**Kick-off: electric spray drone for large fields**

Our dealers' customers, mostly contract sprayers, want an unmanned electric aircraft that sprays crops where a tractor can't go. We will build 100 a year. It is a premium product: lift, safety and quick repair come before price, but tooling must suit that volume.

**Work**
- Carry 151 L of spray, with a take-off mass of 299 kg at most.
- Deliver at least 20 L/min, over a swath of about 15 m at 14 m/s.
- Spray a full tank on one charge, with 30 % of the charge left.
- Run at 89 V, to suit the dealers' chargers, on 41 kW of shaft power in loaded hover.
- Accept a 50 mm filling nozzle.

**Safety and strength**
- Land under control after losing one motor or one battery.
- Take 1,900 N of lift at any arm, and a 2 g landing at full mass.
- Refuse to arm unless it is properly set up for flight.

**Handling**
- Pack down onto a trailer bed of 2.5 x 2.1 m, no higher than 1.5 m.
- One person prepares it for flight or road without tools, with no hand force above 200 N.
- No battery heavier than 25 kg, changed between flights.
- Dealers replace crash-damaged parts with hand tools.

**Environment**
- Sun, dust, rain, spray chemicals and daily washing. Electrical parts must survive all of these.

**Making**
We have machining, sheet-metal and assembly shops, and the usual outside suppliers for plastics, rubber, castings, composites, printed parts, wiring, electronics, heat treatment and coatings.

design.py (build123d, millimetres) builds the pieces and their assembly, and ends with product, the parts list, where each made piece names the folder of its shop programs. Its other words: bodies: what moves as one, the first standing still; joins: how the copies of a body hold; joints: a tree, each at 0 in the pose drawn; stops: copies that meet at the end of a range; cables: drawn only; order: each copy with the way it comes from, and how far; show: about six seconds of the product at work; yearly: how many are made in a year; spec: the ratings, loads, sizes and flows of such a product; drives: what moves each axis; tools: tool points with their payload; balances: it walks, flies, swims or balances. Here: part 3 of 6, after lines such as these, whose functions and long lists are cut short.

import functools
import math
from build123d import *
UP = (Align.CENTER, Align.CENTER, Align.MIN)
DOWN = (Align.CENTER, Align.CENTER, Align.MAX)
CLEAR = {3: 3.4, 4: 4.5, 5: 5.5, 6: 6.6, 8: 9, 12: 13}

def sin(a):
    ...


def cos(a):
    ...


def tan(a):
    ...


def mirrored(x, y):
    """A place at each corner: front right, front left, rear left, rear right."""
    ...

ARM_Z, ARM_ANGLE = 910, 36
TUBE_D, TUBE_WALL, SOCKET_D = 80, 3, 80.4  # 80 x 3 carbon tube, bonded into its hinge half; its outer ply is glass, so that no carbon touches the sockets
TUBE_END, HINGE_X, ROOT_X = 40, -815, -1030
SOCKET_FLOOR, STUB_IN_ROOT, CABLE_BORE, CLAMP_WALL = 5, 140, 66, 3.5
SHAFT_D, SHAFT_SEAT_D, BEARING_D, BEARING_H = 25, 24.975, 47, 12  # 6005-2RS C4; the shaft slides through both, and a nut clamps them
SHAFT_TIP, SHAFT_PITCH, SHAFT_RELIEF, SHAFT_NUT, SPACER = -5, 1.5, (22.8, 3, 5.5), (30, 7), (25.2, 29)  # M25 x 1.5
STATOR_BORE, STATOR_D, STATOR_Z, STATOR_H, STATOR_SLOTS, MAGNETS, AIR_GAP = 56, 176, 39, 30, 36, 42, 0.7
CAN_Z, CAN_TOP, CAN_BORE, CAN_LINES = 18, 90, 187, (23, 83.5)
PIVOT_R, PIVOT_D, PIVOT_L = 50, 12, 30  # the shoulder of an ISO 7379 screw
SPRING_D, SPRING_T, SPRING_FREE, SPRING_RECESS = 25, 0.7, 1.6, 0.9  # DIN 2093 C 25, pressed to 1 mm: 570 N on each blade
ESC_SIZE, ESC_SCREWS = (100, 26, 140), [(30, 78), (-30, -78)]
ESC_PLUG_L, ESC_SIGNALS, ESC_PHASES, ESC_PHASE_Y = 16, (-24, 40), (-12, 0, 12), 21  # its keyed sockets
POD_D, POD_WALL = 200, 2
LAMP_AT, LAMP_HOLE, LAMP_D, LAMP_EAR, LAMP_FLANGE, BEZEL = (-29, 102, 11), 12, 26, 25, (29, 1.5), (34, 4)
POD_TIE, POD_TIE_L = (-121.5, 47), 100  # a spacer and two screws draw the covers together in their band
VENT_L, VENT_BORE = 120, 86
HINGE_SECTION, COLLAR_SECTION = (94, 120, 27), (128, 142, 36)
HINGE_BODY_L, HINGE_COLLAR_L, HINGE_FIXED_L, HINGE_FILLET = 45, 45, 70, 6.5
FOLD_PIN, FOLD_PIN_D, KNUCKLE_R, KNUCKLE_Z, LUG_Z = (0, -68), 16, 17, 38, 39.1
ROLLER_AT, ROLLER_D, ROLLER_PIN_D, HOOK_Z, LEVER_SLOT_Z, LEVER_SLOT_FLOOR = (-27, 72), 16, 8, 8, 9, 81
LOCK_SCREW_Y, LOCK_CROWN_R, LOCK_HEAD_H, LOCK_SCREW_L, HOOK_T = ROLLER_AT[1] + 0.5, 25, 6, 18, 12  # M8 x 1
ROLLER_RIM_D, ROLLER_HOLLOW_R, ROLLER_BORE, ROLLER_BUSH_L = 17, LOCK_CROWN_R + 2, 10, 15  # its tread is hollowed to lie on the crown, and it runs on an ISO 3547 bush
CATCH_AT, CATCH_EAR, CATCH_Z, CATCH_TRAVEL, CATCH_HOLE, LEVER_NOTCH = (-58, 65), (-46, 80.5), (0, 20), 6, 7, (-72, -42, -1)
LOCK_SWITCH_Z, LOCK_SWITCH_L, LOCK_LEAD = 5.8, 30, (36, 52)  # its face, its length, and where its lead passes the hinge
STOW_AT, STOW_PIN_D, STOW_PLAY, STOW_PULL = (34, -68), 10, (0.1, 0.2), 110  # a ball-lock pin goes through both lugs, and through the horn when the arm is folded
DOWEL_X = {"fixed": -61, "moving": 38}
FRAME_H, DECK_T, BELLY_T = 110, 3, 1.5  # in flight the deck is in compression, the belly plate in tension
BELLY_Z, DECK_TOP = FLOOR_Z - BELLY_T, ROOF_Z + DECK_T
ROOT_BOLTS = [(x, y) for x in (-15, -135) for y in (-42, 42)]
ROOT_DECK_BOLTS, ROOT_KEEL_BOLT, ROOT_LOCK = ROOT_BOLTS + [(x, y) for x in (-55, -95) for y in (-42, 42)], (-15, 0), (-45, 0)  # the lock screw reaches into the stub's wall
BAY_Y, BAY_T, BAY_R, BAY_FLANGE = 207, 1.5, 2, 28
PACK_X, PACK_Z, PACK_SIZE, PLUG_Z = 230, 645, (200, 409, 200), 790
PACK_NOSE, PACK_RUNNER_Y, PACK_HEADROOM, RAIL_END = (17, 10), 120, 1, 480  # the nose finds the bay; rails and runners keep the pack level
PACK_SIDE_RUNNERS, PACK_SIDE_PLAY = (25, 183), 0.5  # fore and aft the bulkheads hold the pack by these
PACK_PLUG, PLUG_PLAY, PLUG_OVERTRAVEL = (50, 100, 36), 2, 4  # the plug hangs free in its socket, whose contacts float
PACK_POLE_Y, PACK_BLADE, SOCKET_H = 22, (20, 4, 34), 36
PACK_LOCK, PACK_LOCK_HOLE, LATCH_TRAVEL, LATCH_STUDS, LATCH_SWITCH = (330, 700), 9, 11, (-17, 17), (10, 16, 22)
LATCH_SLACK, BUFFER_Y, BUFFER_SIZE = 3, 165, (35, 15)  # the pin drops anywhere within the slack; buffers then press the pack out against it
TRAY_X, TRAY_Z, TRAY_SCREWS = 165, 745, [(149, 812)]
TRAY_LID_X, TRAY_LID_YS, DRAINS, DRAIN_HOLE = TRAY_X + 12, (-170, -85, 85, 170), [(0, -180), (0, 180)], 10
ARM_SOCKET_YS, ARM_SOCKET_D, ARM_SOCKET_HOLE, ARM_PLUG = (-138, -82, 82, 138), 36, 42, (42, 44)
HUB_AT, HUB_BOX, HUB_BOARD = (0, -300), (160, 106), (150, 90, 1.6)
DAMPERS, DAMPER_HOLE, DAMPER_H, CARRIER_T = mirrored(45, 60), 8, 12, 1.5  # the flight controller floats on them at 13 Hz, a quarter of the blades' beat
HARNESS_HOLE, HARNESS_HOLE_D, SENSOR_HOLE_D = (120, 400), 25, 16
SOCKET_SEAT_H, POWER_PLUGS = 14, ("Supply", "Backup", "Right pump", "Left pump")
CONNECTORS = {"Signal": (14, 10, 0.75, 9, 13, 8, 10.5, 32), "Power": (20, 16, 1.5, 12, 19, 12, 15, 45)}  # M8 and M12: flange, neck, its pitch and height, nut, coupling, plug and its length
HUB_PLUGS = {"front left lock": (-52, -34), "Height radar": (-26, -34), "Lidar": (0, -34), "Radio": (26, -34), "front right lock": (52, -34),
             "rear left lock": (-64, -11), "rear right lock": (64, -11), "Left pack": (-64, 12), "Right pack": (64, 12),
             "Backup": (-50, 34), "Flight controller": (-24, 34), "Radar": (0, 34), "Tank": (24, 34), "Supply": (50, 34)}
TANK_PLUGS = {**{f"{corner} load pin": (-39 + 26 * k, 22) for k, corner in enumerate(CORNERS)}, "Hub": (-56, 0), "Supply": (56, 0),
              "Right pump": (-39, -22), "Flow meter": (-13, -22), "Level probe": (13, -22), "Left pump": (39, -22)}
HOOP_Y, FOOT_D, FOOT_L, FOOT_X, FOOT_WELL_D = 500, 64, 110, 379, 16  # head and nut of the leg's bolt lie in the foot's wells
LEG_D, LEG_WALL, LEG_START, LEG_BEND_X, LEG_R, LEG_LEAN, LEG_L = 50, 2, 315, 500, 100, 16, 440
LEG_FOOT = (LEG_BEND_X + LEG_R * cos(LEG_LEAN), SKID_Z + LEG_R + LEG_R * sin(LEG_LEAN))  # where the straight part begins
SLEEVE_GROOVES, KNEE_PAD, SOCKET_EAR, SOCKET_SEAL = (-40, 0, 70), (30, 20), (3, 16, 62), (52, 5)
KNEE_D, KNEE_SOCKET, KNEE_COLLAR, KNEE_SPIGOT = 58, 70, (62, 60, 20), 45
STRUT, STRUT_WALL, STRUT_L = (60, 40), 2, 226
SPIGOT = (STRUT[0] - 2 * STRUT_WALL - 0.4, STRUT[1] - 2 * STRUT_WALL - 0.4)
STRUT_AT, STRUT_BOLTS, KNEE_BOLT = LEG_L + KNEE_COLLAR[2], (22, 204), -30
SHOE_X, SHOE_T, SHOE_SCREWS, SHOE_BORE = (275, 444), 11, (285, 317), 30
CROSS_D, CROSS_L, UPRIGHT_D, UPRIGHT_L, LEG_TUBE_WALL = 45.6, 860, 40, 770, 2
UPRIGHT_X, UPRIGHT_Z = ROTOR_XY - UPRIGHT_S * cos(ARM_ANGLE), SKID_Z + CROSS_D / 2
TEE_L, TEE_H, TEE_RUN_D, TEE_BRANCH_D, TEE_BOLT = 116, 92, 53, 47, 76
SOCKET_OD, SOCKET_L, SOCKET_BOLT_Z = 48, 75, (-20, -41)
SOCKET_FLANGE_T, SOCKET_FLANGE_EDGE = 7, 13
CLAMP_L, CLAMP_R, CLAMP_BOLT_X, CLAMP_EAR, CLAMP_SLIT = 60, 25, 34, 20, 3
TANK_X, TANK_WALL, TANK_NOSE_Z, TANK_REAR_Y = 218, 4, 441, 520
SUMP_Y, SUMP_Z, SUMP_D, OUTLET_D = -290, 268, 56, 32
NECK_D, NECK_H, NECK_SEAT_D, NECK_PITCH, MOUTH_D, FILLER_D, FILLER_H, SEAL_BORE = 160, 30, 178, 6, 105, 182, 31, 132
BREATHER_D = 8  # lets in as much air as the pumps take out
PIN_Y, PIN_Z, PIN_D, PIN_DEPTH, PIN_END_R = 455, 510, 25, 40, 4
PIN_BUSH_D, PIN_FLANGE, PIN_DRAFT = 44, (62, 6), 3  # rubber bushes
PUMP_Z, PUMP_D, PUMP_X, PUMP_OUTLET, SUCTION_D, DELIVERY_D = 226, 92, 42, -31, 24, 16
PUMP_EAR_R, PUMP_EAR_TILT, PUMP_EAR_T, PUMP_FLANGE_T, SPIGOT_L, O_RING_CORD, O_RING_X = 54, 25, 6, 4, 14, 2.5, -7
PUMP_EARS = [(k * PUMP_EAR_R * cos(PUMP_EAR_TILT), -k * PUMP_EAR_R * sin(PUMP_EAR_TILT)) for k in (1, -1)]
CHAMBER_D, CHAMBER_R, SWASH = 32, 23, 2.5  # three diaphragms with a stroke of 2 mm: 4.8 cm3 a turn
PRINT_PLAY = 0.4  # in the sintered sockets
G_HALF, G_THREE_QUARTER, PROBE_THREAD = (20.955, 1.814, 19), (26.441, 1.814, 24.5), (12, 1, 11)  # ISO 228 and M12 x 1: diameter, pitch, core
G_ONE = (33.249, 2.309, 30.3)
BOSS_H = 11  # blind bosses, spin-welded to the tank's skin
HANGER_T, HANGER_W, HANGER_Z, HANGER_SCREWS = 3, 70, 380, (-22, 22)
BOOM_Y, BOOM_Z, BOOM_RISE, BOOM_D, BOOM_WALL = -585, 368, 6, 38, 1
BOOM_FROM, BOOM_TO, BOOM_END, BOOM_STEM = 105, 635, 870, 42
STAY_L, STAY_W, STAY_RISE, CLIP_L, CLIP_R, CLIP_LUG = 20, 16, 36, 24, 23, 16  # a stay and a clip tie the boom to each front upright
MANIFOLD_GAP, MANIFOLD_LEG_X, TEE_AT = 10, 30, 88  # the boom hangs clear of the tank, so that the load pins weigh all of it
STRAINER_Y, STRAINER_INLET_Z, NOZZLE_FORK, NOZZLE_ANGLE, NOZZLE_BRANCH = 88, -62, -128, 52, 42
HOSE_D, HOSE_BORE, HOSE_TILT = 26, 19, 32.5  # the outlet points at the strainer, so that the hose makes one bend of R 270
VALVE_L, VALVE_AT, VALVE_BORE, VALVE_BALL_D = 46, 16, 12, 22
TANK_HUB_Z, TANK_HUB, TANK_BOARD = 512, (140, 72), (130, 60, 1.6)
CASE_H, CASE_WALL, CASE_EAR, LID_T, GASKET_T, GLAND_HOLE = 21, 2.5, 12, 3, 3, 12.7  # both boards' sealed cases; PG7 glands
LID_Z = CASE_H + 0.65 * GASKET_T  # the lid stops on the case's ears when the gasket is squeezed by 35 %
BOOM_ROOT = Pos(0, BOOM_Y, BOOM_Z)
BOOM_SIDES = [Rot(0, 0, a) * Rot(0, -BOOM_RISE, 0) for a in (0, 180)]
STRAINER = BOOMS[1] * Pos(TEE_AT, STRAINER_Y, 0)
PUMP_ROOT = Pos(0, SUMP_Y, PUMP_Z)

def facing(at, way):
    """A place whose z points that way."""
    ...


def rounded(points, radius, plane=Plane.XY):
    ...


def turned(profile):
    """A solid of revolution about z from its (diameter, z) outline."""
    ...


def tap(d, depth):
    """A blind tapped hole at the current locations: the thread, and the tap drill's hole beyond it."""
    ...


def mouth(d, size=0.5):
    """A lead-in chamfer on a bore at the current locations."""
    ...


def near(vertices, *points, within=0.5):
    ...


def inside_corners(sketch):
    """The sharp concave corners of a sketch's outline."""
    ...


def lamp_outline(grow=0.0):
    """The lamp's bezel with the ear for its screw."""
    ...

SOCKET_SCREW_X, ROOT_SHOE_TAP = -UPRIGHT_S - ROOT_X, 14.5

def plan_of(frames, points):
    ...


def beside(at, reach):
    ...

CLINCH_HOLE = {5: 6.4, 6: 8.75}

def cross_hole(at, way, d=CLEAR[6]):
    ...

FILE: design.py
def make_knee():
    """Joins the round leg, whose end lies on z = 0, to the flat strut."""
    with BuildPart() as knee:
        Cylinder(KNEE_D / 2, KNEE_SOCKET, align=DOWN)
        with BuildSketch() as pads:  # above the bolt
            Circle(KNEE_D / 2)
            Rectangle(KNEE_PAD[0], KNEE_COLLAR[1])
            fillet(inside_corners(pads), 8.5)
        extrude(amount=-KNEE_PAD[1])
        with BuildSketch():
            RectangleRounded(*KNEE_COLLAR[:2], 12)
        extrude(amount=KNEE_COLLAR[2])
        with BuildSketch(Plane.XY.offset(KNEE_COLLAR[2])):
            RectangleRounded(*SPIGOT, 3)
        extrude(amount=KNEE_SPIGOT)
        Cylinder(LEG_D / 2 + 0.1, KNEE_SOCKET, align=DOWN, mode=Mode.SUBTRACT)
        with BuildSketch(Plane.XY.offset(-0.5)):
            RectangleRounded(SPIGOT[0] - 5, SPIGOT[1] - 5, 10.5)
        extrude(amount=KNEE_COLLAR[2] + KNEE_SPIGOT + 0.5, mode=Mode.SUBTRACT)
        for z in (KNEE_BOLT, KNEE_COLLAR[2] + STRUT_BOLTS[0]):
            cross_hole((0, 0, z), (0, 1, 0))
    return knee.part


def make_strut():
    """Carbon tube, cut and drilled by its supplier."""
    with BuildPart() as strut:
        with BuildSketch():
            RectangleRounded(*STRUT, STRUT_WALL)
            Rectangle(STRUT[0] - 2 * STRUT_WALL, STRUT[1] - 2 * STRUT_WALL, mode=Mode.SUBTRACT)
        extrude(amount=STRUT_L)
        for z in STRUT_BOLTS:
            cross_hole((0, 0, z), (0, 1, 0))
    return strut.part


def on_leg(across, along):
    """(x, z) in the hoop of a point beside the leg's axis."""
    return LEG_FOOT[0] + across * cos(LEG_LEAN) - along * sin(LEG_LEAN), LEG_FOOT[1] + across * sin(LEG_LEAN) + along * cos(LEG_LEAN)


SHOE_TIP = Location((LEG_FOOT[0], 0, LEG_FOOT[1]), (0, -LEG_LEAN, 0)) * Pos(0, 0, STRUT_AT + STRUT_L - KNEE_SPIGOT)


def make_leg_shoe():
    """Bolts the strut under the arm root."""
    end, half = STRUT_AT + STRUT_L, SPIGOT[0] / 2
    with BuildPart() as shoe:
        with BuildSketch(Plane.XZ) as side:
            with Locations((SHOE_X[0], BELLY_Z)):
                Rectangle(SHOE_X[1] - SHOE_X[0], SHOE_T, align=(Align.MIN, Align.MAX))
            root = [on_leg(a, (BELLY_Z - SHOE_T - on_leg(a, 0)[1]) / cos(LEG_LEAN)) for a in (half, -half)]
            Polygon(on_leg(-half, end - KNEE_SPIGOT), on_leg(half, end - KNEE_SPIGOT), *root, align=None)
            fillet(near(side.vertices(), *root), 6.5)
        extrude(amount=SPIGOT[1] / 2, both=True)
        with Locations(*[(x, 0, BELLY_Z) for x in SHOE_SCREWS]):
            Cylinder(CLEAR[8] / 2, SHOE_T, align=DOWN, mode=Mode.SUBTRACT)
        x, z = on_leg(0, STRUT_AT + STRUT_BOLTS[1])
        cross_hole((x, 0, z), (0, 1, 0))
        x, z = on_leg(0, end + 12)
        cross_hole((x, 0, z), (0, 1, 0), 36)
        with Locations(SHOE_TIP):
            Cylinder(SHOE_BORE / 2, KNEE_SPIGOT + 12, align=UP, mode=Mode.SUBTRACT)
    return shoe.part


def tee_bores(beyond=0):
    """The tee's three drafted bores: left, right, up."""
    run, branch, draft = CROSS_D / 2 + 0.1, UPRIGHT_D / 2 - 0.1, 0.009
    sides = [Solid.make_cone(run, run + draft * (TEE_L / 2 + beyond), TEE_L / 2 + beyond, Plane((0, 0, 0), x_dir=(0, 0, -1), z_dir=(k, 0, 0))) for k in (-1, 1)]
    return sides + [Solid.make_cone(branch, branch + draft * (TEE_H + beyond), TEE_H + beyond).cut(*sides)]


def tee_body():
    with BuildPart() as body:
        Cylinder(TEE_RUN_D / 2, TEE_L, rotation=(0, 90, 0))
        Cylinder(TEE_BRANCH_D / 2, TEE_H, align=UP)
    return body.part


def make_tee():
    with BuildPart() as tee:
        add(tee_body())
        add(tee_bores(), mode=Mode.SUBTRACT)
        cross_hole((0, 0, TEE_BOLT), (0, 1, 0))
    return tee.part


SOCKET_Z = UPRIGHT_Z + UPRIGHT_L
SOCKET_TOP, SOCKET_SEAT = BELLY_Z - SOCKET_Z, 10
SOCKET_FLANGE_HOLES = sorted(plan_of([Rot(0, 0, k * ARM_ANGLE) * Pos(-SOCKET_SCREW_X, 0, 0) for k in (1, -1)], ROOT_BOLTS[2:]), key=lambda p: math.atan2(p[1], p[0]))  # left and right share the piece


def socket_ear():
    """The socket's section with the raised seat of the bolts' heads."""
    r, x, y = SOCKET_OD / 2, SOCKET_OD / 2 + SOCKET_EAR[0], SOCKET_EAR[1] / 2
    flank = math.degrees(math.atan2(y, x) + math.acos(r / math.hypot(x, y)))
    with BuildSketch() as ear:
        Circle(r)
        Polygon((x, -y), (x, y), (r * cos(flank), r * sin(flank)), (r * cos(flank), -r * sin(flank)), align=None)
    return ear.sketch

def socket_flange():
    with BuildSketch() as flange:
        Polygon(*SOCKET_FLANGE_HOLES[:2], (SOCKET_OD / 2 + SOCKET_EAR[0] + 1 - SOCKET_FLANGE_EDGE, 0), *SOCKET_FLANGE_HOLES[2:], align=None)
        offset(amount=SOCKET_FLANGE_EDGE)
        with Locations(*SOCKET_FLANGE_HOLES):
            Circle(CLEAR[8] / 2, mode=Mode.SUBTRACT)
    return flange.sketch


def make_upright_socket():
    """The upright's top end lies on z = 0. Its flange takes the root's two inner screws, so that the hoop is held fore and aft."""
    with BuildPart() as socket:
        with Locations((0, 0, SOCKET_TOP)):
            Cylinder(SOCKET_OD / 2, SOCKET_TOP + SOCKET_L, align=DOWN)
        extrude(Pos(0, 0, SOCKET_TOP) * socket_ear(), amount=SOCKET_TOP + SOCKET_EAR[2], dir=(0, 0, -1))
        extrude(Pos(0, 0, SOCKET_TOP) * socket_flange(), amount=SOCKET_FLANGE_T, dir=(0, 0, -1))
        with Locations(facing((0, 0, -SOCKET_L), (0, 0, -1))):
            Hole(CLEAR[8] / 2)
            Cylinder(UPRIGHT_D / 2 - LEG_TUBE_WALL, SOCKET_L + SOCKET_TOP - SOCKET_SEAT, align=DOWN, mode=Mode.SUBTRACT)
            Cylinder(UPRIGHT_D / 2 + 0.1, SOCKET_L, align=DOWN, mode=Mode.SUBTRACT)
            mouth(UPRIGHT_D + 0.2, 0.8)
        for z in SOCKET_BOLT_Z:
            cross_hole((0, 0, z), (1, 0, 0))
    return socket.part


CLAMP_LUG = (HOOP_Y - PIN_Y, 36, 21)  # from the upright to the load pin; the lug's width; its end beyond the pin


STAY_REACH = -BOOM_Y - HOOP_Y - CLIP_LUG / 2


def collar_section(width, reach):
    """A collar for an upright, with the ears of its pinch bolt along x and a lug that reaches along y."""
    with BuildSketch() as section:
        Circle(CLAMP_R)
        Rectangle(CLAMP_BOLT_X + 9, CLAMP_EAR, align=(Align.MIN, Align.CENTER))
        with Locations((0, reach / 2)):
            Rectangle(width, abs(reach))
        ends = [v for v in section.vertices() if math.hypot(v.X, v.Y) > CLAMP_R + 1]
        fillet(ends, 2)
        fillet(inside_corners(section), 6.5)
        Circle(UPRIGHT_D / 2, mode=Mode.SUBTRACT)
    return section.sketch


def clamp_section():
    pin, width, end = CLAMP_LUG
    with BuildSketch() as section:
        add(collar_section(width, pin + end))
        with Locations((0, CLAMP_R)):  # the lug is hollow
            RectangleRounded(width - 14, pin + end - CLAMP_R - 8, 3, align=(Align.CENTER, Align.MIN), mode=Mode.SUBTRACT)
    return section.sketch


def stay_section():
    return collar_section(STAY_W, -STAY_REACH)


def clip_section():
    """A collar for the boom, with its ears along x."""
    with BuildSketch() as section:
        Circle(CLIP_R)
        Rectangle(STAY_RISE + 9, CLIP_LUG, align=(Align.MIN, Align.CENTER))
        fillet(section.vertices().group_by(Axis.X)[-1], 2)
        fillet(inside_corners(section), 6.5)
        Circle(BOOM_D / 2, mode=Mode.SUBTRACT)
    return section.sketch


def slit_collar(section, length, bolt_x, bolt):
    with BuildPart() as collar:
        extrude(section, amount=length / 2, both=True)
        Box(100, CLAMP_SLIT, length, align=(Align.MIN, Align.CENTER, Align.CENTER), mode=Mode.SUBTRACT)
        cross_hole((bolt_x, 0, 0), (0, 1, 0), CLEAR[bolt])
    return collar.part


def make_boom_stay():
    with BuildPart() as stay:
        add(slit_collar(stay_section(), STAY_L, CLAMP_BOLT_X, 8))
        with Locations(facing((0, -STAY_REACH, 0), (0, -1, 0))):
            tap(6, 13)
    return stay.part


def make_boom_clip():
    """One screw draws it shut round the boom and holds it to the stay."""
    return slit_collar(clip_section(), CLIP_L, STAY_RISE, 6)


def make_tank_clamp():
    with BuildPart() as clamp:
        add(slit_collar(clamp_section(), CLAMP_L, CLAMP_BOLT_X, 8))
        cross_hole((0, CLAMP_LUG[0], 0), (1, 0, 0), PIN_D)
        with Locations(facing((0, CLAMP_LUG[0], 0), (0, 1, 0))):
            Cylinder(6 / 2, 30, align=UP, mode=Mode.SUBTRACT)
    return clamp.part


# ---------------------------------------------------------------- spray kit
def rod(place, d, start, end, mode=Mode.ADD):
    """A cylinder along the x of a place."""
    with Locations(place * Pos(start, 0, 0) * Rot(0, 90, 0)):
        Cylinder(d / 2, end - start, align=UP, mode=mode)


MANIFOLD_TOP, MANIFOLD_T = TANK_NOSE_Z - MANIFOLD_GAP - BOOM_Z, 17
STRAINER_PORT = BOOM_SIDES[1] * Pos(TEE_AT, 30, 0) * Rot(0, 0, 90)  # x points out of each port; ports are sintered at their core size, then tapped
NOZZLE_PORT = Rot(0, BOOM_RISE + 90, 0) * Pos(BOOM_STEM, 0, 0)
PORT_THREAD = 16


def make_boom_manifold():
    """Plate, two elbows and the strainer's tee. The liquid comes in at the tee and crosses through the plate."""
    knee, cross = MANIFOLD_LEG_X / cos(BOOM_RISE), MANIFOLD_TOP - MANIFOLD_T / 2
    with BuildPart() as manifold:
        with BuildSketch(Plane.XY.offset(MANIFOLD_TOP)):
            RectangleRounded(100, 42, 8)
        extrude(amount=-MANIFOLD_T)
        for side, end in zip(BOOM_SIDES, (132, 152)):
            with Locations((side * Pos(knee, 0, 0)).position):
                Sphere(20.5)
                Cylinder(18.5, MANIFOLD_TOP - 10, align=UP)
            rod(side, 37, knee, BOOM_FROM)
            rod(side, 48, BOOM_FROM - 18 + 30 * (end > 140), end)
        rod(BOOM_SIDES[1], 44, 62, BOOM_FROM + 14)
        rod(BOOM_SIDES[1], 53, 138, 148)  # bead round the long socket
        rod(STRAINER_PORT, 42, -30, 0)
        for side in BOOM_SIDES:
            rod(side, BOOM_D + PRINT_PLAY, BOOM_FROM, 160, Mode.SUBTRACT)
            rod(side, 30, knee, BOOM_FROM, Mode.SUBTRACT)
            with Locations((side * Pos(knee, 0, 0)).position):
                Sphere(17, mode=Mode.SUBTRACT)
                Cylinder(15, MANIFOLD_TOP - MANIFOLD_T - 4, align=UP, mode=Mode.SUBTRACT)
                Cylinder(7, cross + 2, align=UP, mode=Mode.SUBTRACT)
        rod(Pos(0, 0, cross), 12, -MANIFOLD_LEG_X, MANIFOLD_LEG_X, Mode.SUBTRACT)
        rod(STRAINER_PORT, G_THREE_QUARTER[2], -30, 0, Mode.SUBTRACT)
    return manifold.part


def make_boom_pipe():
    with BuildPart() as pipe:
        Cylinder(BOOM_D / 2, BOOM_TO - BOOM_FROM, align=UP)
        Hole(BOOM_D / 2 - BOOM_WALL)
    return pipe.part


def make_boom_end():
    """The swelling sleeve and elbow at each end of the boom; the elbow's middle is the origin."""
    seat = BOOM_TO - BOOM_END
    with BuildPart() as end:
        with Locations(Rot(0, 90, 0)):
            add(turned([(0, seat - 45), (44, seat - 45), (46, seat), (68, -160), (68, -148), (46, -10), (0, -10)]))
        Sphere(26, rotation=(0, 90, 0))
        rod(NOZZLE_PORT, 50, -BOOM_STEM, 0)
        with Locations(Rot(0, 90, 0)):
            add(turned([(0, seat - 45), (BOOM_D + PRINT_PLAY, seat - 45), (BOOM_D + PRINT_PLAY, seat), (34, seat), (34, seat + 4), (41, seat + 4), (62.5, -160), (62.5, -148), (40, -12), (30, 10), (0, 10)]), mode=Mode.SUBTRACT)
        rod(NOZZLE_PORT, G_THREE_QUARTER[2], -BOOM_STEM, 0, Mode.SUBTRACT)
    return end.part


BARREL, BARREL_D, BOWL_Z = Pos(0, 0, -6), 77, -54
STRAINER_BARB = STRAINER * facing((0, -40, STRAINER_INLET_Z), (0, -1, 0))
ASIDE = (STRAINER_BARB.position - PUMP_ROOT.position).project_to_plane(Plane.XZ).normalized()
OUTLET_WAY, OUTLET_REACH = ASIDE * sin(HOSE_TILT) - Vector(0, cos(HOSE_TILT), 0), 40
OUTLET_PORT = Plane((0, PUMP_OUTLET, 0), x_dir=OUTLET_WAY, z_dir=OUTLET_WAY.cross(Vector(1, 0, 0)).cross(OUTLET_WAY)).location * Pos(OUTLET_REACH, 0, 0)
DRAIN_PORT = Plane((0, 44, BOWL_Z + 15), x_dir=(0, 1, 0), z_dir=(-1, 0, 0)).location  # the z of both ports points along their valves' stems
PROBE_PORT = BARREL * Pos(0, 44, 0) * Rot(0, 0, 90)


def make_pump_manifold():
    """A barrel that feeds both pumps from the sump; through it runs the pipe that leads from both to the flow meter."""
    down, outlet, inner = Rot(0, 90, 0), Pos(0, PUMP_OUTLET, 0), PUMP_X - PUMP_FLANGE_T
    with BuildPart() as manifold:
        rod(BARREL, BARREL_D, -inner, inner)
        rod(down, 25, -(SUMP_Z - PUMP_Z + 9), 0)  # the sump's grommet slides on this spigot as the floor sags
        with Locations((0, 0, BOWL_Z)):  # sediment bowl
            Cone(22, 29, 26, align=UP)
        rod(DRAIN_PORT, 30, -28, 0)
        rod(BARREL, BARREL_D - 6, -inner, inner, Mode.SUBTRACT)
        with Locations((0, 0, BOWL_Z + 3)):
            Cone(19.5, 26, 24, align=UP, mode=Mode.SUBTRACT)
        for k in (1, -1):
            with BuildSketch(Plane.YZ.offset(k * inner)):
                Circle(PUMP_D / 2)
                SlotCenterToCenter(2 * PUMP_EAR_R, 18, rotation=-k * PUMP_EAR_TILT)
                with Locations(*[(y, k * z) for y, z in PUMP_EARS]):
                    Circle(CLEAR[5] / 2, mode=Mode.SUBTRACT)
            extrude(amount=k * PUMP_FLANGE_T)
            rod(Rot(0, 0, 90 - 90 * k), SUCTION_D + 7, PUMP_X - SPIGOT_L, inner)
        rod(outlet, 24, -inner, inner)
        rod(OUTLET_PORT, 31, 3 - OUTLET_REACH, 0)
        rod(PROBE_PORT, 24, -14, 0)
        for y, d in ((0, SUCTION_D), (PUMP_OUTLET, DELIVERY_D)):  # reamed for the O-rings
            rod(Pos(0, y, 0), d, -PUMP_X, PUMP_X, Mode.SUBTRACT)
            with Locations(*[facing((k * PUMP_X, y, 0), (k, 0, 0)) for k in (1, -1)]):
                Cone(d / 2, d / 2 + 1, 3, align=DOWN, mode=Mode.SUBTRACT)
        rod(down, 19, -60, 0, Mode.SUBTRACT)
        rod(OUTLET_PORT, 14, -OUTLET_REACH, 0, Mode.SUBTRACT)
        rod(OUTLET_PORT, G_HALF[2], -PORT_THREAD - 6, 0, Mode.SUBTRACT)
        rod(DRAIN_PORT, G_HALF[2], -30, 0, Mode.SUBTRACT)
        rod(PROBE_PORT, PROBE_THREAD[2], -14, 0, Mode.SUBTRACT)
    return manifold.part


def make_pump_hanger():
    """The pump's axis is the origin; y is up."""
    rise = HANGER_Z - PUMP_Z
    with BuildPart() as hanger:
        with BuildSketch():
            with Locations((0, rise / 2)):
                RectangleRounded(HANGER_W, rise + 36, 12)
                SlotOverall(rise - 50, HANGER_W - 36, rotation=90, mode=Mode.SUBTRACT)
            with Locations(*[(x, y) for x in HANGER_SCREWS for y in (0, rise)]):
                Circle(CLEAR[6] / 2, mode=Mode.SUBTRACT)
        extrude(amount=HANGER_T)
    return hanger.part


def case_plan(size, grow=0):
    return rounded(mirrored(size[0] / 2 + grow, size[1] / 2 + grow)[::-1], 5 + grow)


def case_ears(size):
    with BuildSketch() as ears:
        SlotCenterToCenter(size[0] + 2 * CASE_EAR, 16)
        with Locations(*beside((0, 0), size[0] / 2 + CASE_EAR)):
            Circle(CLEAR[6] / 2, mode=Mode.SUBTRACT)
    return ears.sketch


def board_case(size):
    with BuildPart() as case:
        extrude(case_ears(size), amount=LID_Z)
        extrude(Pos(0, 0, CASE_H) * case_plan(size, 2.5), amount=GASKET_T, mode=Mode.SUBTRACT)
        extrude(case_plan(size), amount=CASE_H)
        extrude(Pos(0, 0, CASE_WALL) * case_plan(size, -CASE_WALL), amount=CASE_H, mode=Mode.SUBTRACT)
    return case.part


def connector(name):
    return "Power" if name in POWER_PLUGS else "Signal"


def case_lid(size, plugs):
    with BuildPart() as lid:
        with BuildSketch():
            add(case_plan(size, 2))
            add(case_ears(size))
            for name, at in plugs.items():
                with Locations(at):
                    Circle(CONNECTORS[connector(name)][1] / 2 + 0.2, mode=Mode.SUBTRACT)
        extrude(amount=LID_T)
    return lid.part


def case_gasket(size):
    with BuildPart() as gasket:
        with BuildSketch():
            add(case_plan(size, 2))
            add(case_plan(size, -CASE_WALL), mode=Mode.SUBTRACT)
        extrude(amount=GASKET_T)
    return gasket.part


def make_tank_hub_case():
    return board_case(TANK_HUB)


def make_tank_hub_lid():
    return case_lid(TANK_HUB, TANK_PLUGS)


def make_tank_hub_gasket():
    return case_gasket(TANK_HUB)


def make_hub_case():
    return board_case(HUB_BOX)


def make_hub_lid():
    return case_lid(HUB_BOX, HUB_PLUGS)


def make_hub_gasket():
    return case_gasket(HUB_BOX)


# ---------------------------------------------------------------- bought: fasteners and bearings
HEADS = {"cap": {3: (5.5, 3), 4: (7, 4), 5: (8.5, 5), 6: (10, 6), 8: (13, 8)}, "button": {4: (7.6, 2.2), 5: (9.5, 2.75), 6: (10.5, 3.3), 8: (14, 4.4)}}


def key_socket(top, across, depth):
    with BuildSketch(Plane.XY.offset(top)) as socket:
        RegularPolygon(across / 2, 6, major_radius=False)
    extrude(socket.sketch, amount=-depth, mode=Mode.SUBTRACT)


@functools.cache
def make_screw(kind, d, length):
    """ISO 4762 cap or ISO 7380 button head."""
    head, high = HEADS[kind][d]
    crown = [(head, 0.9 * high), (0.9 * head, high)] if kind == "cap" else [(head, 0.15 * high), (0.88 * head, 0.5 * high), (0.66 * head, 0.85 * high), (0.48 * head, high)]
    with BuildPart() as screw:
        add(turned([(0, -length), (d - 1, -length), (d, 0.5 - length), (d, 0), (head, 0), *crown, (0, high)]))
        key_socket(high, d * (0.8 if kind == "cap" else 0.62), 0.55 * high)
    return screw.part


def make_set_screw(d, length):
    with BuildPart() as screw:
        add(turned([(0, -length), (d - 1.2, -length), (d, 0.6 - length), (d, 0), (0, 0)]))
        key_socket(0, d / 2, d / 2)
    return screw.part


def make_nut(d, across, high, collar=0):
    with BuildPart() as nut:
        with BuildSketch():
            RegularPolygon(across / 2, 6, major_radius=False)
        extrude(amount=high)
        if collar:
            with Locations((0, 0, high)):
                Cone(0.47 * across, 0.4 * across, collar, align=UP)
        Hole(d / 2)
    return nut.part


def make_ring(bore, d, high, edge=0):
    with BuildPart() as ring:
        Cylinder(d / 2, high, align=UP)
        Hole(bore / 2)
        if edge:
            chamfer(ring.edges().filter_by(GeomType.CIRCLE), edge)
    return ring.part


def make_dowel(d, length, edge=1):
    return turned([(0, 0), (d - 2 * edge, 0), (d, edge), (d, length - edge), (d - 2 * edge, length), (0, length)])


def make_clinch_nut():
    return turned([(5, -0.9), (CLINCH_HOLE[5], -0.9), (CLINCH_HOLE[5], 0), (8.7, 0), (8.7, 2), (5, 2)])


def make_tank_nut():
    """A boss with a blind insert; it is welded on from outside, so the skin has no hole."""
    return turned([(0, 0), (32, 0), (32, 3), (20, 5), (18, BOSS_H), (6, BOSS_H), (6, 1), (0, 1)])


def make_stud():
    return turned([(0, 0), (4, 0), (4, 9.5), (3.1, 10), (0, 10)])


def make_circlip(groove, t, back, lug, gap):
    """DIN 471."""
    with BuildPart() as ring:
        with BuildSketch():
            with Locations((0, 0.2 * back)):
                Circle(groove / 2 + 0.8 * back)
            with Locations((0, -groove / 2)):
                Rectangle(3 * gap, 2 * lug)
            Circle(groove / 2 + lug, mode=Mode.INTERSECT)
            Circle(groove / 2, mode=Mode.SUBTRACT)
            Rectangle(gap, groove, align=(Align.CENTER, Align.MAX), mode=Mode.SUBTRACT)
        extrude(amount=t)
    return ring.part


def make_hinge_bush():
    return turned([(FOLD_PIN_D, 1), (24, 1), (24, 0), (FOLD_PIN_D + 2.06, 0), (FOLD_PIN_D + 2.06, -15.4), (FOLD_PIN_D + 1.5, -16), (FOLD_PIN_D, -16)])


def make_roller_bush():
    """Burnished to size once it is pressed in."""
    half, bore, d = ROLLER_BUSH_L / 2, ROLLER_PIN_D + 0.05, ROLLER_BORE + 0.04
    return turned([(bore, -half), (d - 0.5, -half), (d, 0.6 - half), (d, half), (bore, half)])


def make_pivot_screw():
    """ISO 7379."""
    top = PIVOT_L
    with BuildPart() as screw:
        add(turned([(0, -16), (8.5, -16), (10, -15), (10, -3), (7.9, -3), (7.9, 0), (PIVOT_D - 0.02, 0), (PIVOT_D - 0.02, top), (18, top), (18, top + 7), (16.5, top + 8), (0, top + 8)]))
        key_socket(top + 8, 6, 4.9)
    return screw.part


def make_disc_spring():
    bore, cone = PIVOT_D + 0.2, SPRING_FREE - SPRING_T
    return turned([(SPRING_D, 0), (SPRING_D, SPRING_T), (bore, SPRING_FREE), (bore, cone)])


def make_lock_screw():
    """The top of its crown lies on z = 0."""
    with BuildPart() as screw:
        with BuildSketch():
            RegularPolygon(13 / 2, 6, major_radius=False)
        extrude(amount=-LOCK_HEAD_H)
        with Locations((0, 0, -LOCK_CROWN_R)):
            Sphere(LOCK_CROWN_R, rotation=(0, 90, 0), mode=Mode.INTERSECT)
        add(turned([(0, -LOCK_HEAD_H), (8, -LOCK_HEAD_H), (8, 0.6 - LOCK_HEAD_H - LOCK_SCREW_L), (6.8, -LOCK_HEAD_H - LOCK_SCREW_L), (0, -LOCK_HEAD_H - LOCK_SCREW_L)]))
    return screw.part


def make_o_ring(bore):
    with BuildPart() as ring:
        Torus((bore + O_RING_CORD) / 2, O_RING_CORD / 2)
    return ring.part


def make_catch_body():
    with BuildPart() as body:
        add(make_nut(6.06, 14, 7))
        add(turned([(6.06, 0), (12, 0), (12, -19), (10.2, -20), (6.06, -20)]))
    return body.part


def make_catch_plunger():
    tip = -20 - CATCH_TRAVEL
    return turned([(0, tip), (5, tip), (5.97, tip + 0.5), (5.97, 7.3), (15.5, 7.3), (17, 14), (25, 22), (23, 27), (12, 31), (0, 31.3)])


def make_stow_pin():  # its two balls are left out
    """A ball-lock pin with a push button; its head lies on z = 0."""
    d, tip = STOW_PIN_D - 0.05, -HINGE_SECTION[1] - 10
    return turned([(0, tip), (d - 2, tip), (d, tip + 1.5), (d, 0), (16, 0), (14, 5), (22, 9), (22, 11), (8, 12), (8, 14), (0, 14)])


def make_shaft_nut():
    """Its collar lies on z = 0, and bears on the inner ring alone."""
    across, high = SHAFT_NUT
    with BuildPart() as nut:
        add(make_ring(SHAFT_D, across - 0.5, 1))
        with Locations((0, 0, 1)):
            add(make_nut(SHAFT_D, across, high - 1))
    return nut.part


# ---------------------------------------------------------------- bought: drives
def stator_teeth():
    with BuildSketch() as teeth:
        with PolarLocations(STATOR_D / 2 - 13, STATOR_SLOTS):
            Rectangle(30, 6)
        Circle(STATOR_D / 2 - 25)
        Circle(STATOR_D / 2, mode=Mode.INTERSECT)
    return teeth.sketch


def make_stator():
    """Laminations on an aluminium spider."""
    with BuildPart() as stator:
        with BuildSketch(Plane.XY.offset(STATOR_Z)):
            add(stator_teeth())
            Circle(STATOR_D / 2 - 32, mode=Mode.SUBTRACT)
            for a in (0, 60, 120):
                Rectangle(STATOR_D - 60, 5, rotation=a)
            Circle(STATOR_BORE / 2 + 4)
            Circle(STATOR_BORE / 2, mode=Mode.SUBTRACT)
        extrude(amount=STATOR_H)
        chamfer(stator.edges().filter_by(GeomType.CIRCLE).group_by(SortBy.RADIUS)[0], 0.6)
    return stator.part


WINDING_OVER = 8


def make_windings():
    low, high, inner, outer = STATOR_Z - WINDING_OVER, STATOR_Z + STATOR_H + WINDING_OVER, STATOR_D - 48, STATOR_D - 6
    with BuildPart() as windings:
        add(turned([(inner, low + 4), (inner + 8, low), (outer - 8, low), (outer, low + 4), (outer, high - 4), (outer - 8, high), (inner + 8, high), (inner, high - 4)]))
        extrude(Pos(0, 0, STATOR_Z) * stator_teeth(), amount=STATOR_H, mode=Mode.SUBTRACT)
    return windings.part


def make_magnet_ring():
    with BuildPart() as ring:
        with BuildSketch(Plane.XY.offset(STATOR_Z - 1)):
            Circle(CAN_BORE / 2 - 0.05)
            Circle(STATOR_D / 2 + AIR_GAP, mode=Mode.SUBTRACT)
            with PolarLocations(STATOR_D / 2 + AIR_GAP, MAGNETS):
                Rectangle(5, 2, mode=Mode.SUBTRACT)
        extrude(amount=STATOR_H + 2)
        chamfer(ring.edges().filter_by(GeomType.CIRCLE).group_by(SortBy.RADIUS)[-1], 0.4)
    return ring.part


def make_controller():
    """Potted in a finned case; its back lies on y = 0. Supply and signals plug in at its outer end, the motor's phases on top."""
    w, t, h = ESC_SIZE
    with BuildPart() as case:
        Box(w, t, h, align=(Align.CENTER, Align.MIN, Align.CENTER))
        with Locations((0, t, 0)):
            with GridLocations(11, 0, 8, 1):
                Box(7, 12, h, mode=Mode.SUBTRACT)
        with Locations((w / 2, 4, 0)):
            Box(ESC_PLUG_L, t, h, align=(Align.MAX, Align.MIN, Align.CENTER), mode=Mode.SUBTRACT)
            Box(ESC_PLUG_L, 16, 28, align=(Align.MAX, Align.MIN, Align.CENTER))
        for z in ESC_SIGNALS:
            rod(Pos(0, 9, z), 11, w / 2 - ESC_PLUG_L, w / 2)
        with Locations(*[(x, ESC_PHASE_Y, h / 2 - 6) for x in ESC_PHASES]):
            Cylinder(10.4 / 2, 18, align=UP)
        for x, z in ESC_SCREWS:
            with Locations((x, 2, math.copysign(h / 2 + 7, z))):
                Box(16, 4, 14)
            cross_hole((x, 0, z), (0, 1, 0), CLEAR[4])
    return case.part


def make_lamp():
    with BuildPart() as lamp:
        Cylinder(LAMP_HOLE / 2 - 0.05, 10, align=DOWN)
        Cylinder(LAMP_FLANGE[0] / 2, LAMP_FLANGE[1], align=UP)
        Cylinder(LAMP_D / 2, 14, align=UP)
        fillet(lamp.edges().sort_by(Axis.Z)[-1], 9)
    return lamp.part


def make_lamp_bezel():
    with BuildPart() as bezel:
        extrude(lamp_outline(), amount=BEZEL[1])
        Cylinder(LAMP_FLANGE[0] / 2 + 0.1, LAMP_FLANGE[1], align=UP, mode=Mode.SUBTRACT)
        Hole(LAMP_D / 2 + 0.1)
        with Locations((LAMP_EAR, 0)):
            Hole(CLEAR[4] / 2)
    return bezel.part


def make_cover_spacer():
    with BuildPart() as spacer:
        with BuildSketch():
            RegularPolygon(7 / 2, 6, major_radius=False)
        extrude(amount=POD_TIE_L / 2, both=True)
        with Locations(*[facing((0, 0, k * POD_TIE_L / 2), (0, 0, k)) for k in (1, -1)]):
            Cylinder(4 / 2, 12, align=DOWN, mode=Mode.SUBTRACT)
    return spacer.part


PUMP_L = TANK_X + BOSS_H - PUMP_X


def make_pump_body():
    """A three-chamber diaphragm head on a brushless motor; x runs outward from the manifold."""
    with BuildPart() as pump:
        with Locations(Rot(0, 90, 0)):
            ribs = [p for x in (78, 90, 102) for p in ((PUMP_D - 6, x), (PUMP_D, x + 2), (PUMP_D, x + 6), (PUMP_D - 6, x + 8))]
            add(turned([(0, 0), (PUMP_D - 6, 0), *ribs, (PUMP_D - 6, 122), (60, 152), (60, PUMP_L), (0, PUMP_L)]))
            for room in ([(0, 4), (30, 4), (30, 10), (0, 10)], [(50, 4), (76, 4), (76, 10), (50, 10)],  # inlet and outlet galleries, swash plate's and motor's room
                         [(0, 23), (74, 23), (74, 40), (10.1, 40), (10.1, 48), (42, 48), (42, 118), (10.1, 118), (10.1, 134), (0, 134)]):
                add(turned(room), mode=Mode.SUBTRACT)
        rod(Pos(31, 0, 0) * Rot(0, 0, 90), 4, 30, PUMP_D / 2, Mode.SUBTRACT)  # weep hole
        for chamber in [Rot(a, 0, 0) for a in (0, 120, 240)]:  # the valve flaps and the relief valve are left out
            rod(chamber * Pos(0, -CHAMBER_R, 0), CHAMBER_D, 14, 20, Mode.SUBTRACT)
            rod(chamber * Pos(0, -CHAMBER_R, 0), 14, 23, 29.5)  # the diaphragm's piston
            for r in (11.5, 32):
                rod(chamber * Pos(0, -r, 0), 6.5, 10, 14, Mode.SUBTRACT)
        for y, z in PUMP_EARS:
            with BuildSketch(Plane.YZ):
                SlotCenterPoint((0.95 * y, 0.95 * z), (y, z), 18)
                with Locations((y, z)):
                    Circle(CLEAR[5] / 2, mode=Mode.SUBTRACT)
            extrude(amount=PUMP_EAR_T)
        for y, d in ((0, SUCTION_D), (PUMP_OUTLET, DELIVERY_D)):  # spigots, each with a groove that squeezes its O-ring by 20 %
            root, fit, (a, b) = d - 1.6 * O_RING_CORD, d - 0.1, (O_RING_X - 1.65, O_RING_X + 1.65)
            with Locations(Pos(0, y, 0) * Rot(0, 90, 0)):
                add(turned([(0, -SPIGOT_L), (d - 2, -SPIGOT_L), (fit, 1.5 - SPIGOT_L), (fit, a), (root, a), (root, b), (fit, b), (fit, 0), (0, 0)]))
            rod(Pos(0, y, 0), d - 7, -SPIGOT_L, 5, Mode.SUBTRACT)
        for y in HANGER_SCREWS:
            rod(Pos(0, y, 0), 6, PUMP_L - 14, PUMP_L, Mode.SUBTRACT)
    return pump.part


def make_pump_rotor():
    with BuildPart() as rotor:
        with Locations(Rot(0, 90, 0)):
            add(turned([(0, 34), (10, 34), (10, 48.3), (40.5, 48.3), (40.5, 117.7), (10, 117.7), (10, 133), (0, 133)]))
        rod(Pos(34, 0, 0) * Rot(0, SWASH, 0), 66, -3, 3)  # swash plate
    return rotor.part


# ---------------------------------------------------------------- bought: tubes and spray fittings
def make_tube(d, wall, length, holes):
    """Roll-wrapped carbon tube along z, cut and drilled by its supplier. holes: place, way, size, through both walls."""
    with BuildPart() as tube:
        Cylinder(d / 2, length, align=UP)
        Hole(d / 2 - wall)
        chamfer(tube.edges().filter_by(GeomType.CIRCLE).group_by(SortBy.RADIUS)[-1], 0.5)
        for z, way, size, both in holes:
            with Locations(facing((0, 0, z), way)):
                Cylinder(size / 2, 2 * d, align=Align.CENTER if both else UP, mode=Mode.SUBTRACT)
    return tube.part


ARM_FROM, STUB_FROM = HINGE_X + SOCKET_FLOOR, ROOT_X - STUB_IN_ROOT
ARM_L, STUB_L = TUBE_END - ARM_FROM, HINGE_X - SOCKET_FLOOR - STUB_FROM
DOWELS = [HINGE_X + DOWEL_X["moving"], HINGE_X + DOWEL_X["fixed"]]

SWITCH_WAY, SWITCH_ENTRY = Vector(0, *LOCK_LEAD).normalized(), HINGE_X - HINGE_FIXED_L - 16  # the lock switch's lead enters the stub here


def make_arm_tube():
    return make_tube(TUBE_D, TUBE_WALL, ARM_L, [(DOWELS[0] - ARM_FROM, (-1, 0, 0), 8.1, False), (-ARM_FROM, (0, 1, 0), 6.1, False)])


def make_stub_tube():
    lead = (SWITCH_ENTRY - STUB_FROM, (-SWITCH_WAY.Z, SWITCH_WAY.Y, 0), 9, False)
    return make_tube(TUBE_D, TUBE_WALL, STUB_L, [(DOWELS[1] - STUB_FROM, (-1, 0, 0), 8.1, False), (STUB_IN_ROOT + ROOT_LOCK[0], (1, 0, 0), 8.1, False), lead])


def make_upright():
    return make_tube(UPRIGHT_D, LEG_TUBE_WALL, UPRIGHT_L, [(TEE_BOLT - CROSS_D / 2, (0, 1, 0), CLEAR[6], True), *[(UPRIGHT_L + z, (1, 0, 0), CLEAR[6], True) for z in SOCKET_BOLT_Z]])


def make_harness_grommet():
    d = HARNESS_HOLE_D
    return turned([(19, -2), (d + 6, -2), (d + 6, 0), (d, 0), (d, BELLY_T), (d + 6, BELLY_T), (d + 6, BELLY_T + 2), (19, BELLY_T + 2)])


def make_socket_grommet():
    d, grip = ARM_SOCKET_HOLE, ARM_SOCKET_D - 0.8
    return turned([(grip, -2), (d + 6, -2), (d + 6, 0), (d, 0), (d, BELLY_T), (d + 6, BELLY_T), (d + 6, BELLY_T + 2), (grip, BELLY_T + 2)])


def make_pin_bush():
    """Its flange lies on the tank's side, z = 0."""
    (flange_d, t), grip, tip = PIN_FLANGE, PIN_D - 0.5, PIN_BUSH_D + 0.4 - 2 * (PIN_DEPTH - 2) * tan(PIN_DRAFT)
    return turned([(grip, t - 2), (PIN_D + 2, t), (flange_d, t), (flange_d, 0), (PIN_BUSH_D + 0.4, 0), (tip, 2 - PIN_DEPTH), (tip - 3, -PIN_DEPTH), (grip, -PIN_DEPTH)])


def make_vent_grommet():
    """A rubber channel round the vent's hole, which grips the arm; the vent's end lies on z = 0."""
    grip = TUBE_D - 0.7
    return turned([(grip, -2), (VENT_BORE + 4, -2), (VENT_BORE + 4, 0), (VENT_BORE, 0), (VENT_BORE, POD_WALL), (VENT_BORE + 2, POD_WALL), (VENT_BORE, POD_WALL + 2), (grip, POD_WALL + 2)])


def make_gland():
    """PG7, with its sealing ring and dome nut; the panel's face is z = 0."""
    with BuildPart() as gland:
        add(turned([(6.5, -10), (11.1, -10), (12.5, -9.3), (12.5, 0), (15, 0), (15, 1), (12.3, 1), (12.3, 6), (14.4, 6), (14.4, 16), (12.6, 19.6), (9, 21), (6.5, 21)]))
        for z, high in ((1, 4), (6, 7.4)):
            with Locations((0, 0, z)):
                add(make_nut(6.5, 15, high))
    return gland.part


def make_board_socket(kind):
    """It stands on the board, and its flange seals under the lid; its pins are left out."""
    flange_d, neck, pitch, high, nut, coupling, plug_d, length = CONNECTORS[kind]
    seat, top = SOCKET_SEAT_H, SOCKET_SEAT_H + high
    return turned([(0, 0), (11.5, 0), (11.5, seat - 3), (flange_d, seat - 3), (flange_d, seat), (neck, seat), (neck, top - 0.4), (neck - 0.8, top), (coupling, top), (coupling, top - 8), (0, top - 8)])


def make_socket_nut(kind):
    return make_nut(CONNECTORS[kind][1], CONNECTORS[kind][4], 2.8)


def make_lead_plug(kind):
    """Moulded onto its lead; the shoulder of its coupling screw lies on z = 0."""
    coupling, d, length = CONNECTORS[kind][5:]
    return turned([(0, -6), (coupling - 1, -6), (coupling, -5.5), (coupling, 0), (d, 0), (d, 8), (d - 1.5, 9), (d - 1.5, 0.7 * length), (0.6 * d, length), (0, length)])


def make_damper():
    """A hollow silicone ball with a groove for the deck, whose top is z = 0, and one for the carrier."""
    neck, top = DAMPER_HOLE + 0.2, DAMPER_H + CARRIER_T
    outside = [(12, -DECK_T - 1.5), (12, -DECK_T), (neck, -DECK_T), (neck, 0), (12, 0), (17, 4), (17, DAMPER_H - 4), (12, DAMPER_H), (neck, DAMPER_H), (neck, top), (12, top), (12, top + 1.5)]
    return turned([(5, -DECK_T - 1.5), *outside, (5, top + 1.5), (5, DAMPER_H - 1), (14, DAMPER_H - 4.5), (14, 4.5), (5, 1)])


def make_deck_pillar():
    with BuildPart() as pillar:
        with BuildSketch():
            RegularPolygon(8 / 2, 6, major_radius=False)
        extrude(amount=FRAME_H)
        Cylinder(4 / 2, 6, align=DOWN)
        with Locations((0, 0, FRAME_H)):
            Cylinder(4 / 2, 10, align=DOWN, mode=Mode.SUBTRACT)
    return pillar.part


def make_drain_valve():
    """A duckbill in the tray's floor, whose underside is z = 0: it lets water out and none in."""
    return turned([(1, -12), (4, -12), (9, -2), (15, -2), (15, 0), (DRAIN_HOLE + 0.3, 0), (DRAIN_HOLE + 0.3, BAY_T), (13, BAY_T), (11, BAY_T + 0.8), (6, BAY_T + 0.8), (6, -2)])


def make_cable_bush():
    return turned([(4.5, -4.5), (8.5, -4.5), (9.3, -4), (9.3, 0), (12, 0), (12, 1.5), (4.5, 1.5)])


def make_filler_neck():
    """Spin-welded into the tank's mouth; its thread ends on z = 0."""
    bore, throat = SEAL_BORE + 2, MOUTH_D - 6
    return turned([(throat, 3 - NECK_H), (bore, 9 - NECK_H), (bore, 0), (NECK_D, 0), (NECK_D, 3 - NECK_H), (NECK_SEAT_D - 4, 3 - NECK_H), (NECK_SEAT_D - 4, -NECK_H), (MOUTH_D, -NECK_H), (MOUTH_D, -NECK_H - 5), (throat, -NECK_H - 5)])

def make_filler_basket():
    """It hangs in the neck's throat; the mesh in its windows is left out."""
    throat, low, slope = MOUTH_D - 6, -150, 6 / (SEAL_BORE + 2 - (MOUTH_D - 6))
    rim = [(d, 3 - NECK_H + (d - throat) * slope) for d in (throat - 2, throat + 24)]
    with BuildPart() as basket:
        add(turned([(0, low), (84, low), *rim, (throat + 24, 10 - NECK_H), (throat - 5, 6 - NECK_H), (81, low + 1.5), (0, low + 1.5)]))
        with Locations((0, 0, low + 10)):
            with PolarLocations(45, 6):
                Box(24, 34, 95, align=UP, mode=Mode.SUBTRACT)
    return basket.part


def make_filler_cap():  # the breather's flap is left out
    with BuildPart() as cap:
        add(turned([(NECK_D, 5 - FILLER_H), (FILLER_D - 6, 5 - FILLER_H), (FILLER_D - 8, 3), (FILLER_D - 16, 7), (FILLER_D - 34, 7), (FILLER_D - 38, 5.5), (50, 5.5), (46, 10), (BREATHER_D, 10), (BREATHER_D, 2), (SEAL_BORE - 5, 2), (SEAL_BORE - 5, -5), (SEAL_BORE, -5), (SEAL_BORE, 2), (NECK_D, 2)]))
        with Locations((0, 0, 5 - FILLER_H)):
            with PolarLocations(FILLER_D / 2 - 4, 16):  # grip ribs
                Box(8, 6, FILLER_H - 3, align=UP)
            with Locations((0, FILLER_D / 2 - 8, FILLER_H - 4)):  # the tether's eye
                Box(20, 10, 12, align=UP)
    return cap.part


def make_sump_grommet():
    """Squeezed by 15 % between the sump's hole and the spigot."""
    bore, neck = 24.2, OUTLET_D + 0.4
    return turned([(bore, -3), (OUTLET_D + 8, -3), (OUTLET_D + 8, 0), (neck, 0), (neck, TANK_WALL), (OUTLET_D + 3, TANK_WALL), (OUTLET_D - 1, TANK_WALL + 3), (bore, TANK_WALL + 3)])


def make_level_probe():
    return turned([(0, -6), (20, -6), (20, 0), (12, 0), (12, 16), (4, 22), (0, 22)])


METER_L, BARB_L = 44, 26


def make_flow_meter():
    return turned([(14, -13), (G_HALF[0], -13), (G_HALF[0], 0), (40, 0), (40, METER_L - 6), (26, METER_L), (HOSE_BORE, METER_L), (HOSE_BORE, METER_L + BARB_L - 3), (17, METER_L + BARB_L), (14, METER_L + BARB_L)])


def make_valve_body():
    """z runs along the flow from the port's face, x along the stem."""
    with BuildPart() as body:
        add(turned([(VALVE_BORE, -13), (G_HALF[0], -13), (G_HALF[0], 0), (30, 0), (30, VALVE_L), (G_HALF[0], VALVE_L), (G_HALF[0], VALVE_L - 15), (VALVE_BORE, VALVE_L - 15)]))
        rod(Pos(0, 0, VALVE_AT), 16, 10, 25)
        with Locations((0, 0, VALVE_AT)):
            Sphere(VALVE_BALL_D / 2 + 0.03, mode=Mode.SUBTRACT)
        rod(Pos(0, 0, VALVE_AT), 8.06, 0, 25, Mode.SUBTRACT)
    return body.part


def make_valve_ball():
    """Ball, stem and lever, open."""
    with BuildPart() as ball:
        Sphere(VALVE_BALL_D / 2, rotation=(0, 90, 0))
        rod(Pos(), 8, 0, 26)
        with BuildSketch(Plane.YZ.offset(25.5)):
            SlotCenterPoint((0, 18), (0, 36), 14)
        extrude(amount=4)
        Hole(VALVE_BORE / 2, 12)
    return ball.part


VALVES = [PUMP_ROOT * port * Plane((0, 0, 0), x_dir=(0, 0, 1), z_dir=(1, 0, 0)).location for port in (OUTLET_PORT, DRAIN_PORT)]
VALVE_BALLS = [valve * Pos(0, 0, VALVE_AT) * Rot(turn, 0, 0) for valve, turn in zip(VALVES, (0, -90))]  # the shut-off stands open, the drain shut
METER, PROBE = VALVES[0] * Pos(0, 0, VALVE_L), PUMP_ROOT * PROBE_PORT * Rot(0, -90, 0)
HOSE_ENDS = [METER * Pos(0, 0, METER_L), STRAINER_BARB]


def make_hose():
    (a, b), (c, d) = [(end.position, (end * Pos(0, 0, BARB_L)).position) for end in HOSE_ENDS]
    with BuildPart() as hose:
        with BuildLine():
            Line(a, b)
            Spline(b, d, tangents=(b - a, c - d), tangent_scalars=(1.02, 1.02))
            Line(d, c)
        with BuildSketch(Plane(a, z_dir=b - a)):
            Circle(HOSE_D / 2)
            Circle(HOSE_BORE / 2, mode=Mode.SUBTRACT)
        sweep()
    return hose.part


def make_hose_clip():
    with BuildPart() as clip:
        add(make_ring(HOSE_D - 0.8, HOSE_D + 0.8, 9))
        with Locations((HOSE_D / 2 + 4, 0, 4.5)):
            Box(8, 16, 9)
    return clip.part


UNION, UNION_L = BOOM_ROOT * STRAINER_PORT * Rot(0, 90, 0), 20


def make_union_nipple():
    with BuildPart() as nipple:
        add(make_nut(18, 36, 7))
        add(turned([(18, -13), (G_THREE_QUARTER[0], -13), (G_THREE_QUARTER[0], 0), (G_ONE[0], 7), (G_ONE[0], UNION_L), (18, UNION_L)]))
    return nipple.part


def make_union_nut():
    with BuildPart() as nut:
        with Locations((0, 0, 9)):
            add(make_nut(26.4, 40, UNION_L - 1))
        Cylinder(G_ONE[0] / 2, UNION_L + 4, align=UP, mode=Mode.SUBTRACT)
    return nut.part


def make_strainer():
    """Line strainer with elbow head, ring nut and bowl; it hangs ahead of the tank."""
    side, inlet, tail = Rot(0, 0, -90), Pos(0, 0, STRAINER_INLET_Z) * Rot(0, 0, -90), STRAINER_Y - 30 - UNION_L
    with BuildPart() as strainer:
        add(turned([(0, 0), (54, 0), (54, -32), (70, -34), (72, -86), (66, -88), (66, -92), (88, -95), (88, -104), (66, -107), (66, -122), (78, -124), (78, -172), (70, -174),
                    (70, -179), (74, -181), (74, -196), (54, -198), (54, -292), (48, -306), (30, -315), (0, -317)]))
        Sphere(28)
        for z, r, count, high in ((-104, 43, 6, 9), (-196, 36, 12, 14)):  # grips on the ring nut and on the bowl's collar
            with Locations((0, 0, z)):
                with PolarLocations(r, count):
                    Box(6, 5, high, align=UP)
        rod(side, 42, 0, tail - 10)
        rod(side, 26, 0, tail)
        rod(side, 30, tail - 4, tail)  # the collar that the union's nut draws up
        rod(inlet, 28, 0, 40)
        rod(inlet, HOSE_BORE, 40, 40 + BARB_L)
        with Locations(facing((0, 38, -145), (0, 1, 0))):  # vent screw
            Cylinder(8, 8)
        add(turned([(0, 12), (40, 12), (46, -40), (46, -295), (0, -305)]), mode=Mode.SUBTRACT)
        rod(side, 18, 0, STRAINER_Y, Mode.SUBTRACT)
        rod(inlet, 14, 0, 80, Mode.SUBTRACT)
    return strainer.part


NOZZLE_PORTS = [Pos(0, 0, NOZZLE_FORK) * Rot(0, 180 - k * NOZZLE_ANGLE, 0) * Pos(0, 0, NOZZLE_BRANCH) for k in (1, -1)]


def make_nozzle_body():
    """Stem with union and fork: the tip's cap goes on the outer branch, the anti-drip valve on the inner one."""
    with BuildPart() as body:
        add(turned([(0, 13), (G_THREE_QUARTER[0], 13), (G_THREE_QUARTER[0], 0), (50, 0), (50, -48), (44, -50), (44, -88), (51, -89), (51, -97), (48, -99), (51, -101), (51, -113), (42, -115), (42, NOZZLE_FORK), (0, NOZZLE_FORK)]))
        for top, across, high in ((-1, 61, 34), (-44, 53, 38)):
            with BuildSketch(Plane.XY.offset(top)):
                RegularPolygon(across / 2, 6, major_radius=False)
            extrude(amount=-high)
        with Locations((0, 0, NOZZLE_FORK)):
            Sphere(22.5)
        with Locations(*NOZZLE_PORTS):
            Cylinder(20, NOZZLE_BRANCH, align=DOWN)
            Cylinder(15, 16, align=UP)
        with Locations((0, 0, NOZZLE_FORK - 4)):
            Cylinder(8, 160, align=UP, mode=Mode.SUBTRACT)
        with Locations(*[port * Pos(0, 0, 16) for port in NOZZLE_PORTS]):
            Cylinder(6, NOZZLE_BRANCH + 16, align=DOWN, mode=Mode.SUBTRACT)
    return body.part


def make_nozzle_cap():
    with BuildPart() as cap:
        add(turned([(30, 0), (46, 0), (48, 4), (44, 22), (30, 26), (22, 34), (4, 34), (4, 22), (12, 16), (30, 16)]))
        with Locations((25, 0, 3), (-25, 0, 3)):  # finger wings
            Box(12, 12, 24, align=UP)
        with Locations((0, 0, 34)):  # the slot that spreads the fan
            Box(30, 3, 8, mode=Mode.SUBTRACT)
    return cap.part


def make_drip_valve():
    return turned([(30, 0), (44, 0), (44, 6), (50, 8), (50, 13), (45, 15), (45, 21), (36, 25), (0, 25), (0, 16), (30, 16)])


def make_load_pin():
    """z = 0 is the clamp's outer face."""
    reach = UPRIGHT_X + CLAMP_LUG[1] / 2 - (TANK_X - PIN_DEPTH)
    return turned([(0, -reach), (PIN_D - 2 * PIN_END_R, -reach), (PIN_D - 0.03, PIN_END_R - reach), (PIN_D - 0.03, 0), (PIN_D + 6, 0), (PIN_D + 6, 4), (0, 4)])


# ---------------------------------------------------------------- bought: supply and avionics
def make_pack():
    """x runs outward from its inner face, z up from its underside."""
    (w, length, h), top = PACK_SIZE, BELLY_Z - PACK_HEADROOM - PACK_Z
    with BuildPart() as pack:
        for x, inset in ((0, PACK_NOSE[1]), (PACK_NOSE[0], 0), (w - 30, 0)):
            with BuildSketch(Plane.YZ.offset(x)):
                with Locations((0, h / 2)):
                    RectangleRounded(length - 2 * inset, h - 2 * inset, 8)
        loft(ruled=True)
        for y in (PACK_RUNNER_Y, -PACK_RUNNER_Y):  # runners, which slide under the belly plate
            with BuildSketch(Plane.XZ.offset(y)):
                Polygon((PACK_NOSE[0], h), (w - 30, h), (w - 30, top), (2 * PACK_NOSE[0], top), align=None)
            extrude(amount=8, both=True)
        for z in PACK_SIDE_RUNNERS:
            with BuildSketch(Plane.XY.offset(z)):
                half = [(PACK_NOSE[0], length / 2), (2 * PACK_NOSE[0], BAY_Y - PACK_SIDE_PLAY), (w - 30, BAY_Y - PACK_SIDE_PLAY)]
                Polygon(*[(x, -y) for x, y in half], *half[::-1], align=None)
            extrude(amount=6, both=True)
        with BuildSketch(Plane.YZ.offset(w - 30)):
            with Locations((0, h / 2)):
                RectangleRounded(length - 8, h - 8, 8)
        extrude(amount=6)
        with BuildSketch(Plane.XY.offset(h - 62)):  # handle
            with Locations((w - 24, 0)):
                RectangleRounded(100, 190, 20)
                RectangleRounded(68, 150, 8, mode=Mode.SUBTRACT)
        extrude(amount=22)
        with Locations((0, 0, PLUG_Z - PACK_Z)):  # plug
            Box(*PACK_PLUG, align=(Align.MAX, Align.CENTER, Align.CENTER))
        chamfer(pack.edges().group_by(Axis.X)[0], 4)
        with Locations(*[(-PACK_PLUG[0], k * PACK_POLE_Y, PLUG_Z - PACK_Z) for k in (1, -1)]):  # its sprung contacts, plus and minus
            Box(24, PACK_BLADE[1], PACK_BLADE[0] + 1, align=(Align.MIN, Align.CENTER, Align.CENTER), mode=Mode.SUBTRACT)
        with Locations(facing((w - 24, 130, h - 50), (1, 0, 0))):  # power switch
            Cylinder(11, 4, align=UP)
        with Locations(*[facing((PACK_LOCK[0] - PACK_X + LATCH_SLACK / 2, k * length / 2, PACK_LOCK[1] - PACK_Z), (0, k, 0)) for k in (1, -1)]):
            Cylinder((8 + LATCH_SLACK) / 2, 12, align=DOWN, mode=Mode.SUBTRACT)
    return pack.part


SOCKET_FLOOR_Z = PACK_X - TRAY_X - PACK_PLUG[0] - PLUG_OVERTRAVEL
PACK_POLES = [Pos(0, k * PACK_POLE_Y, 0) for k in (1, -1)]
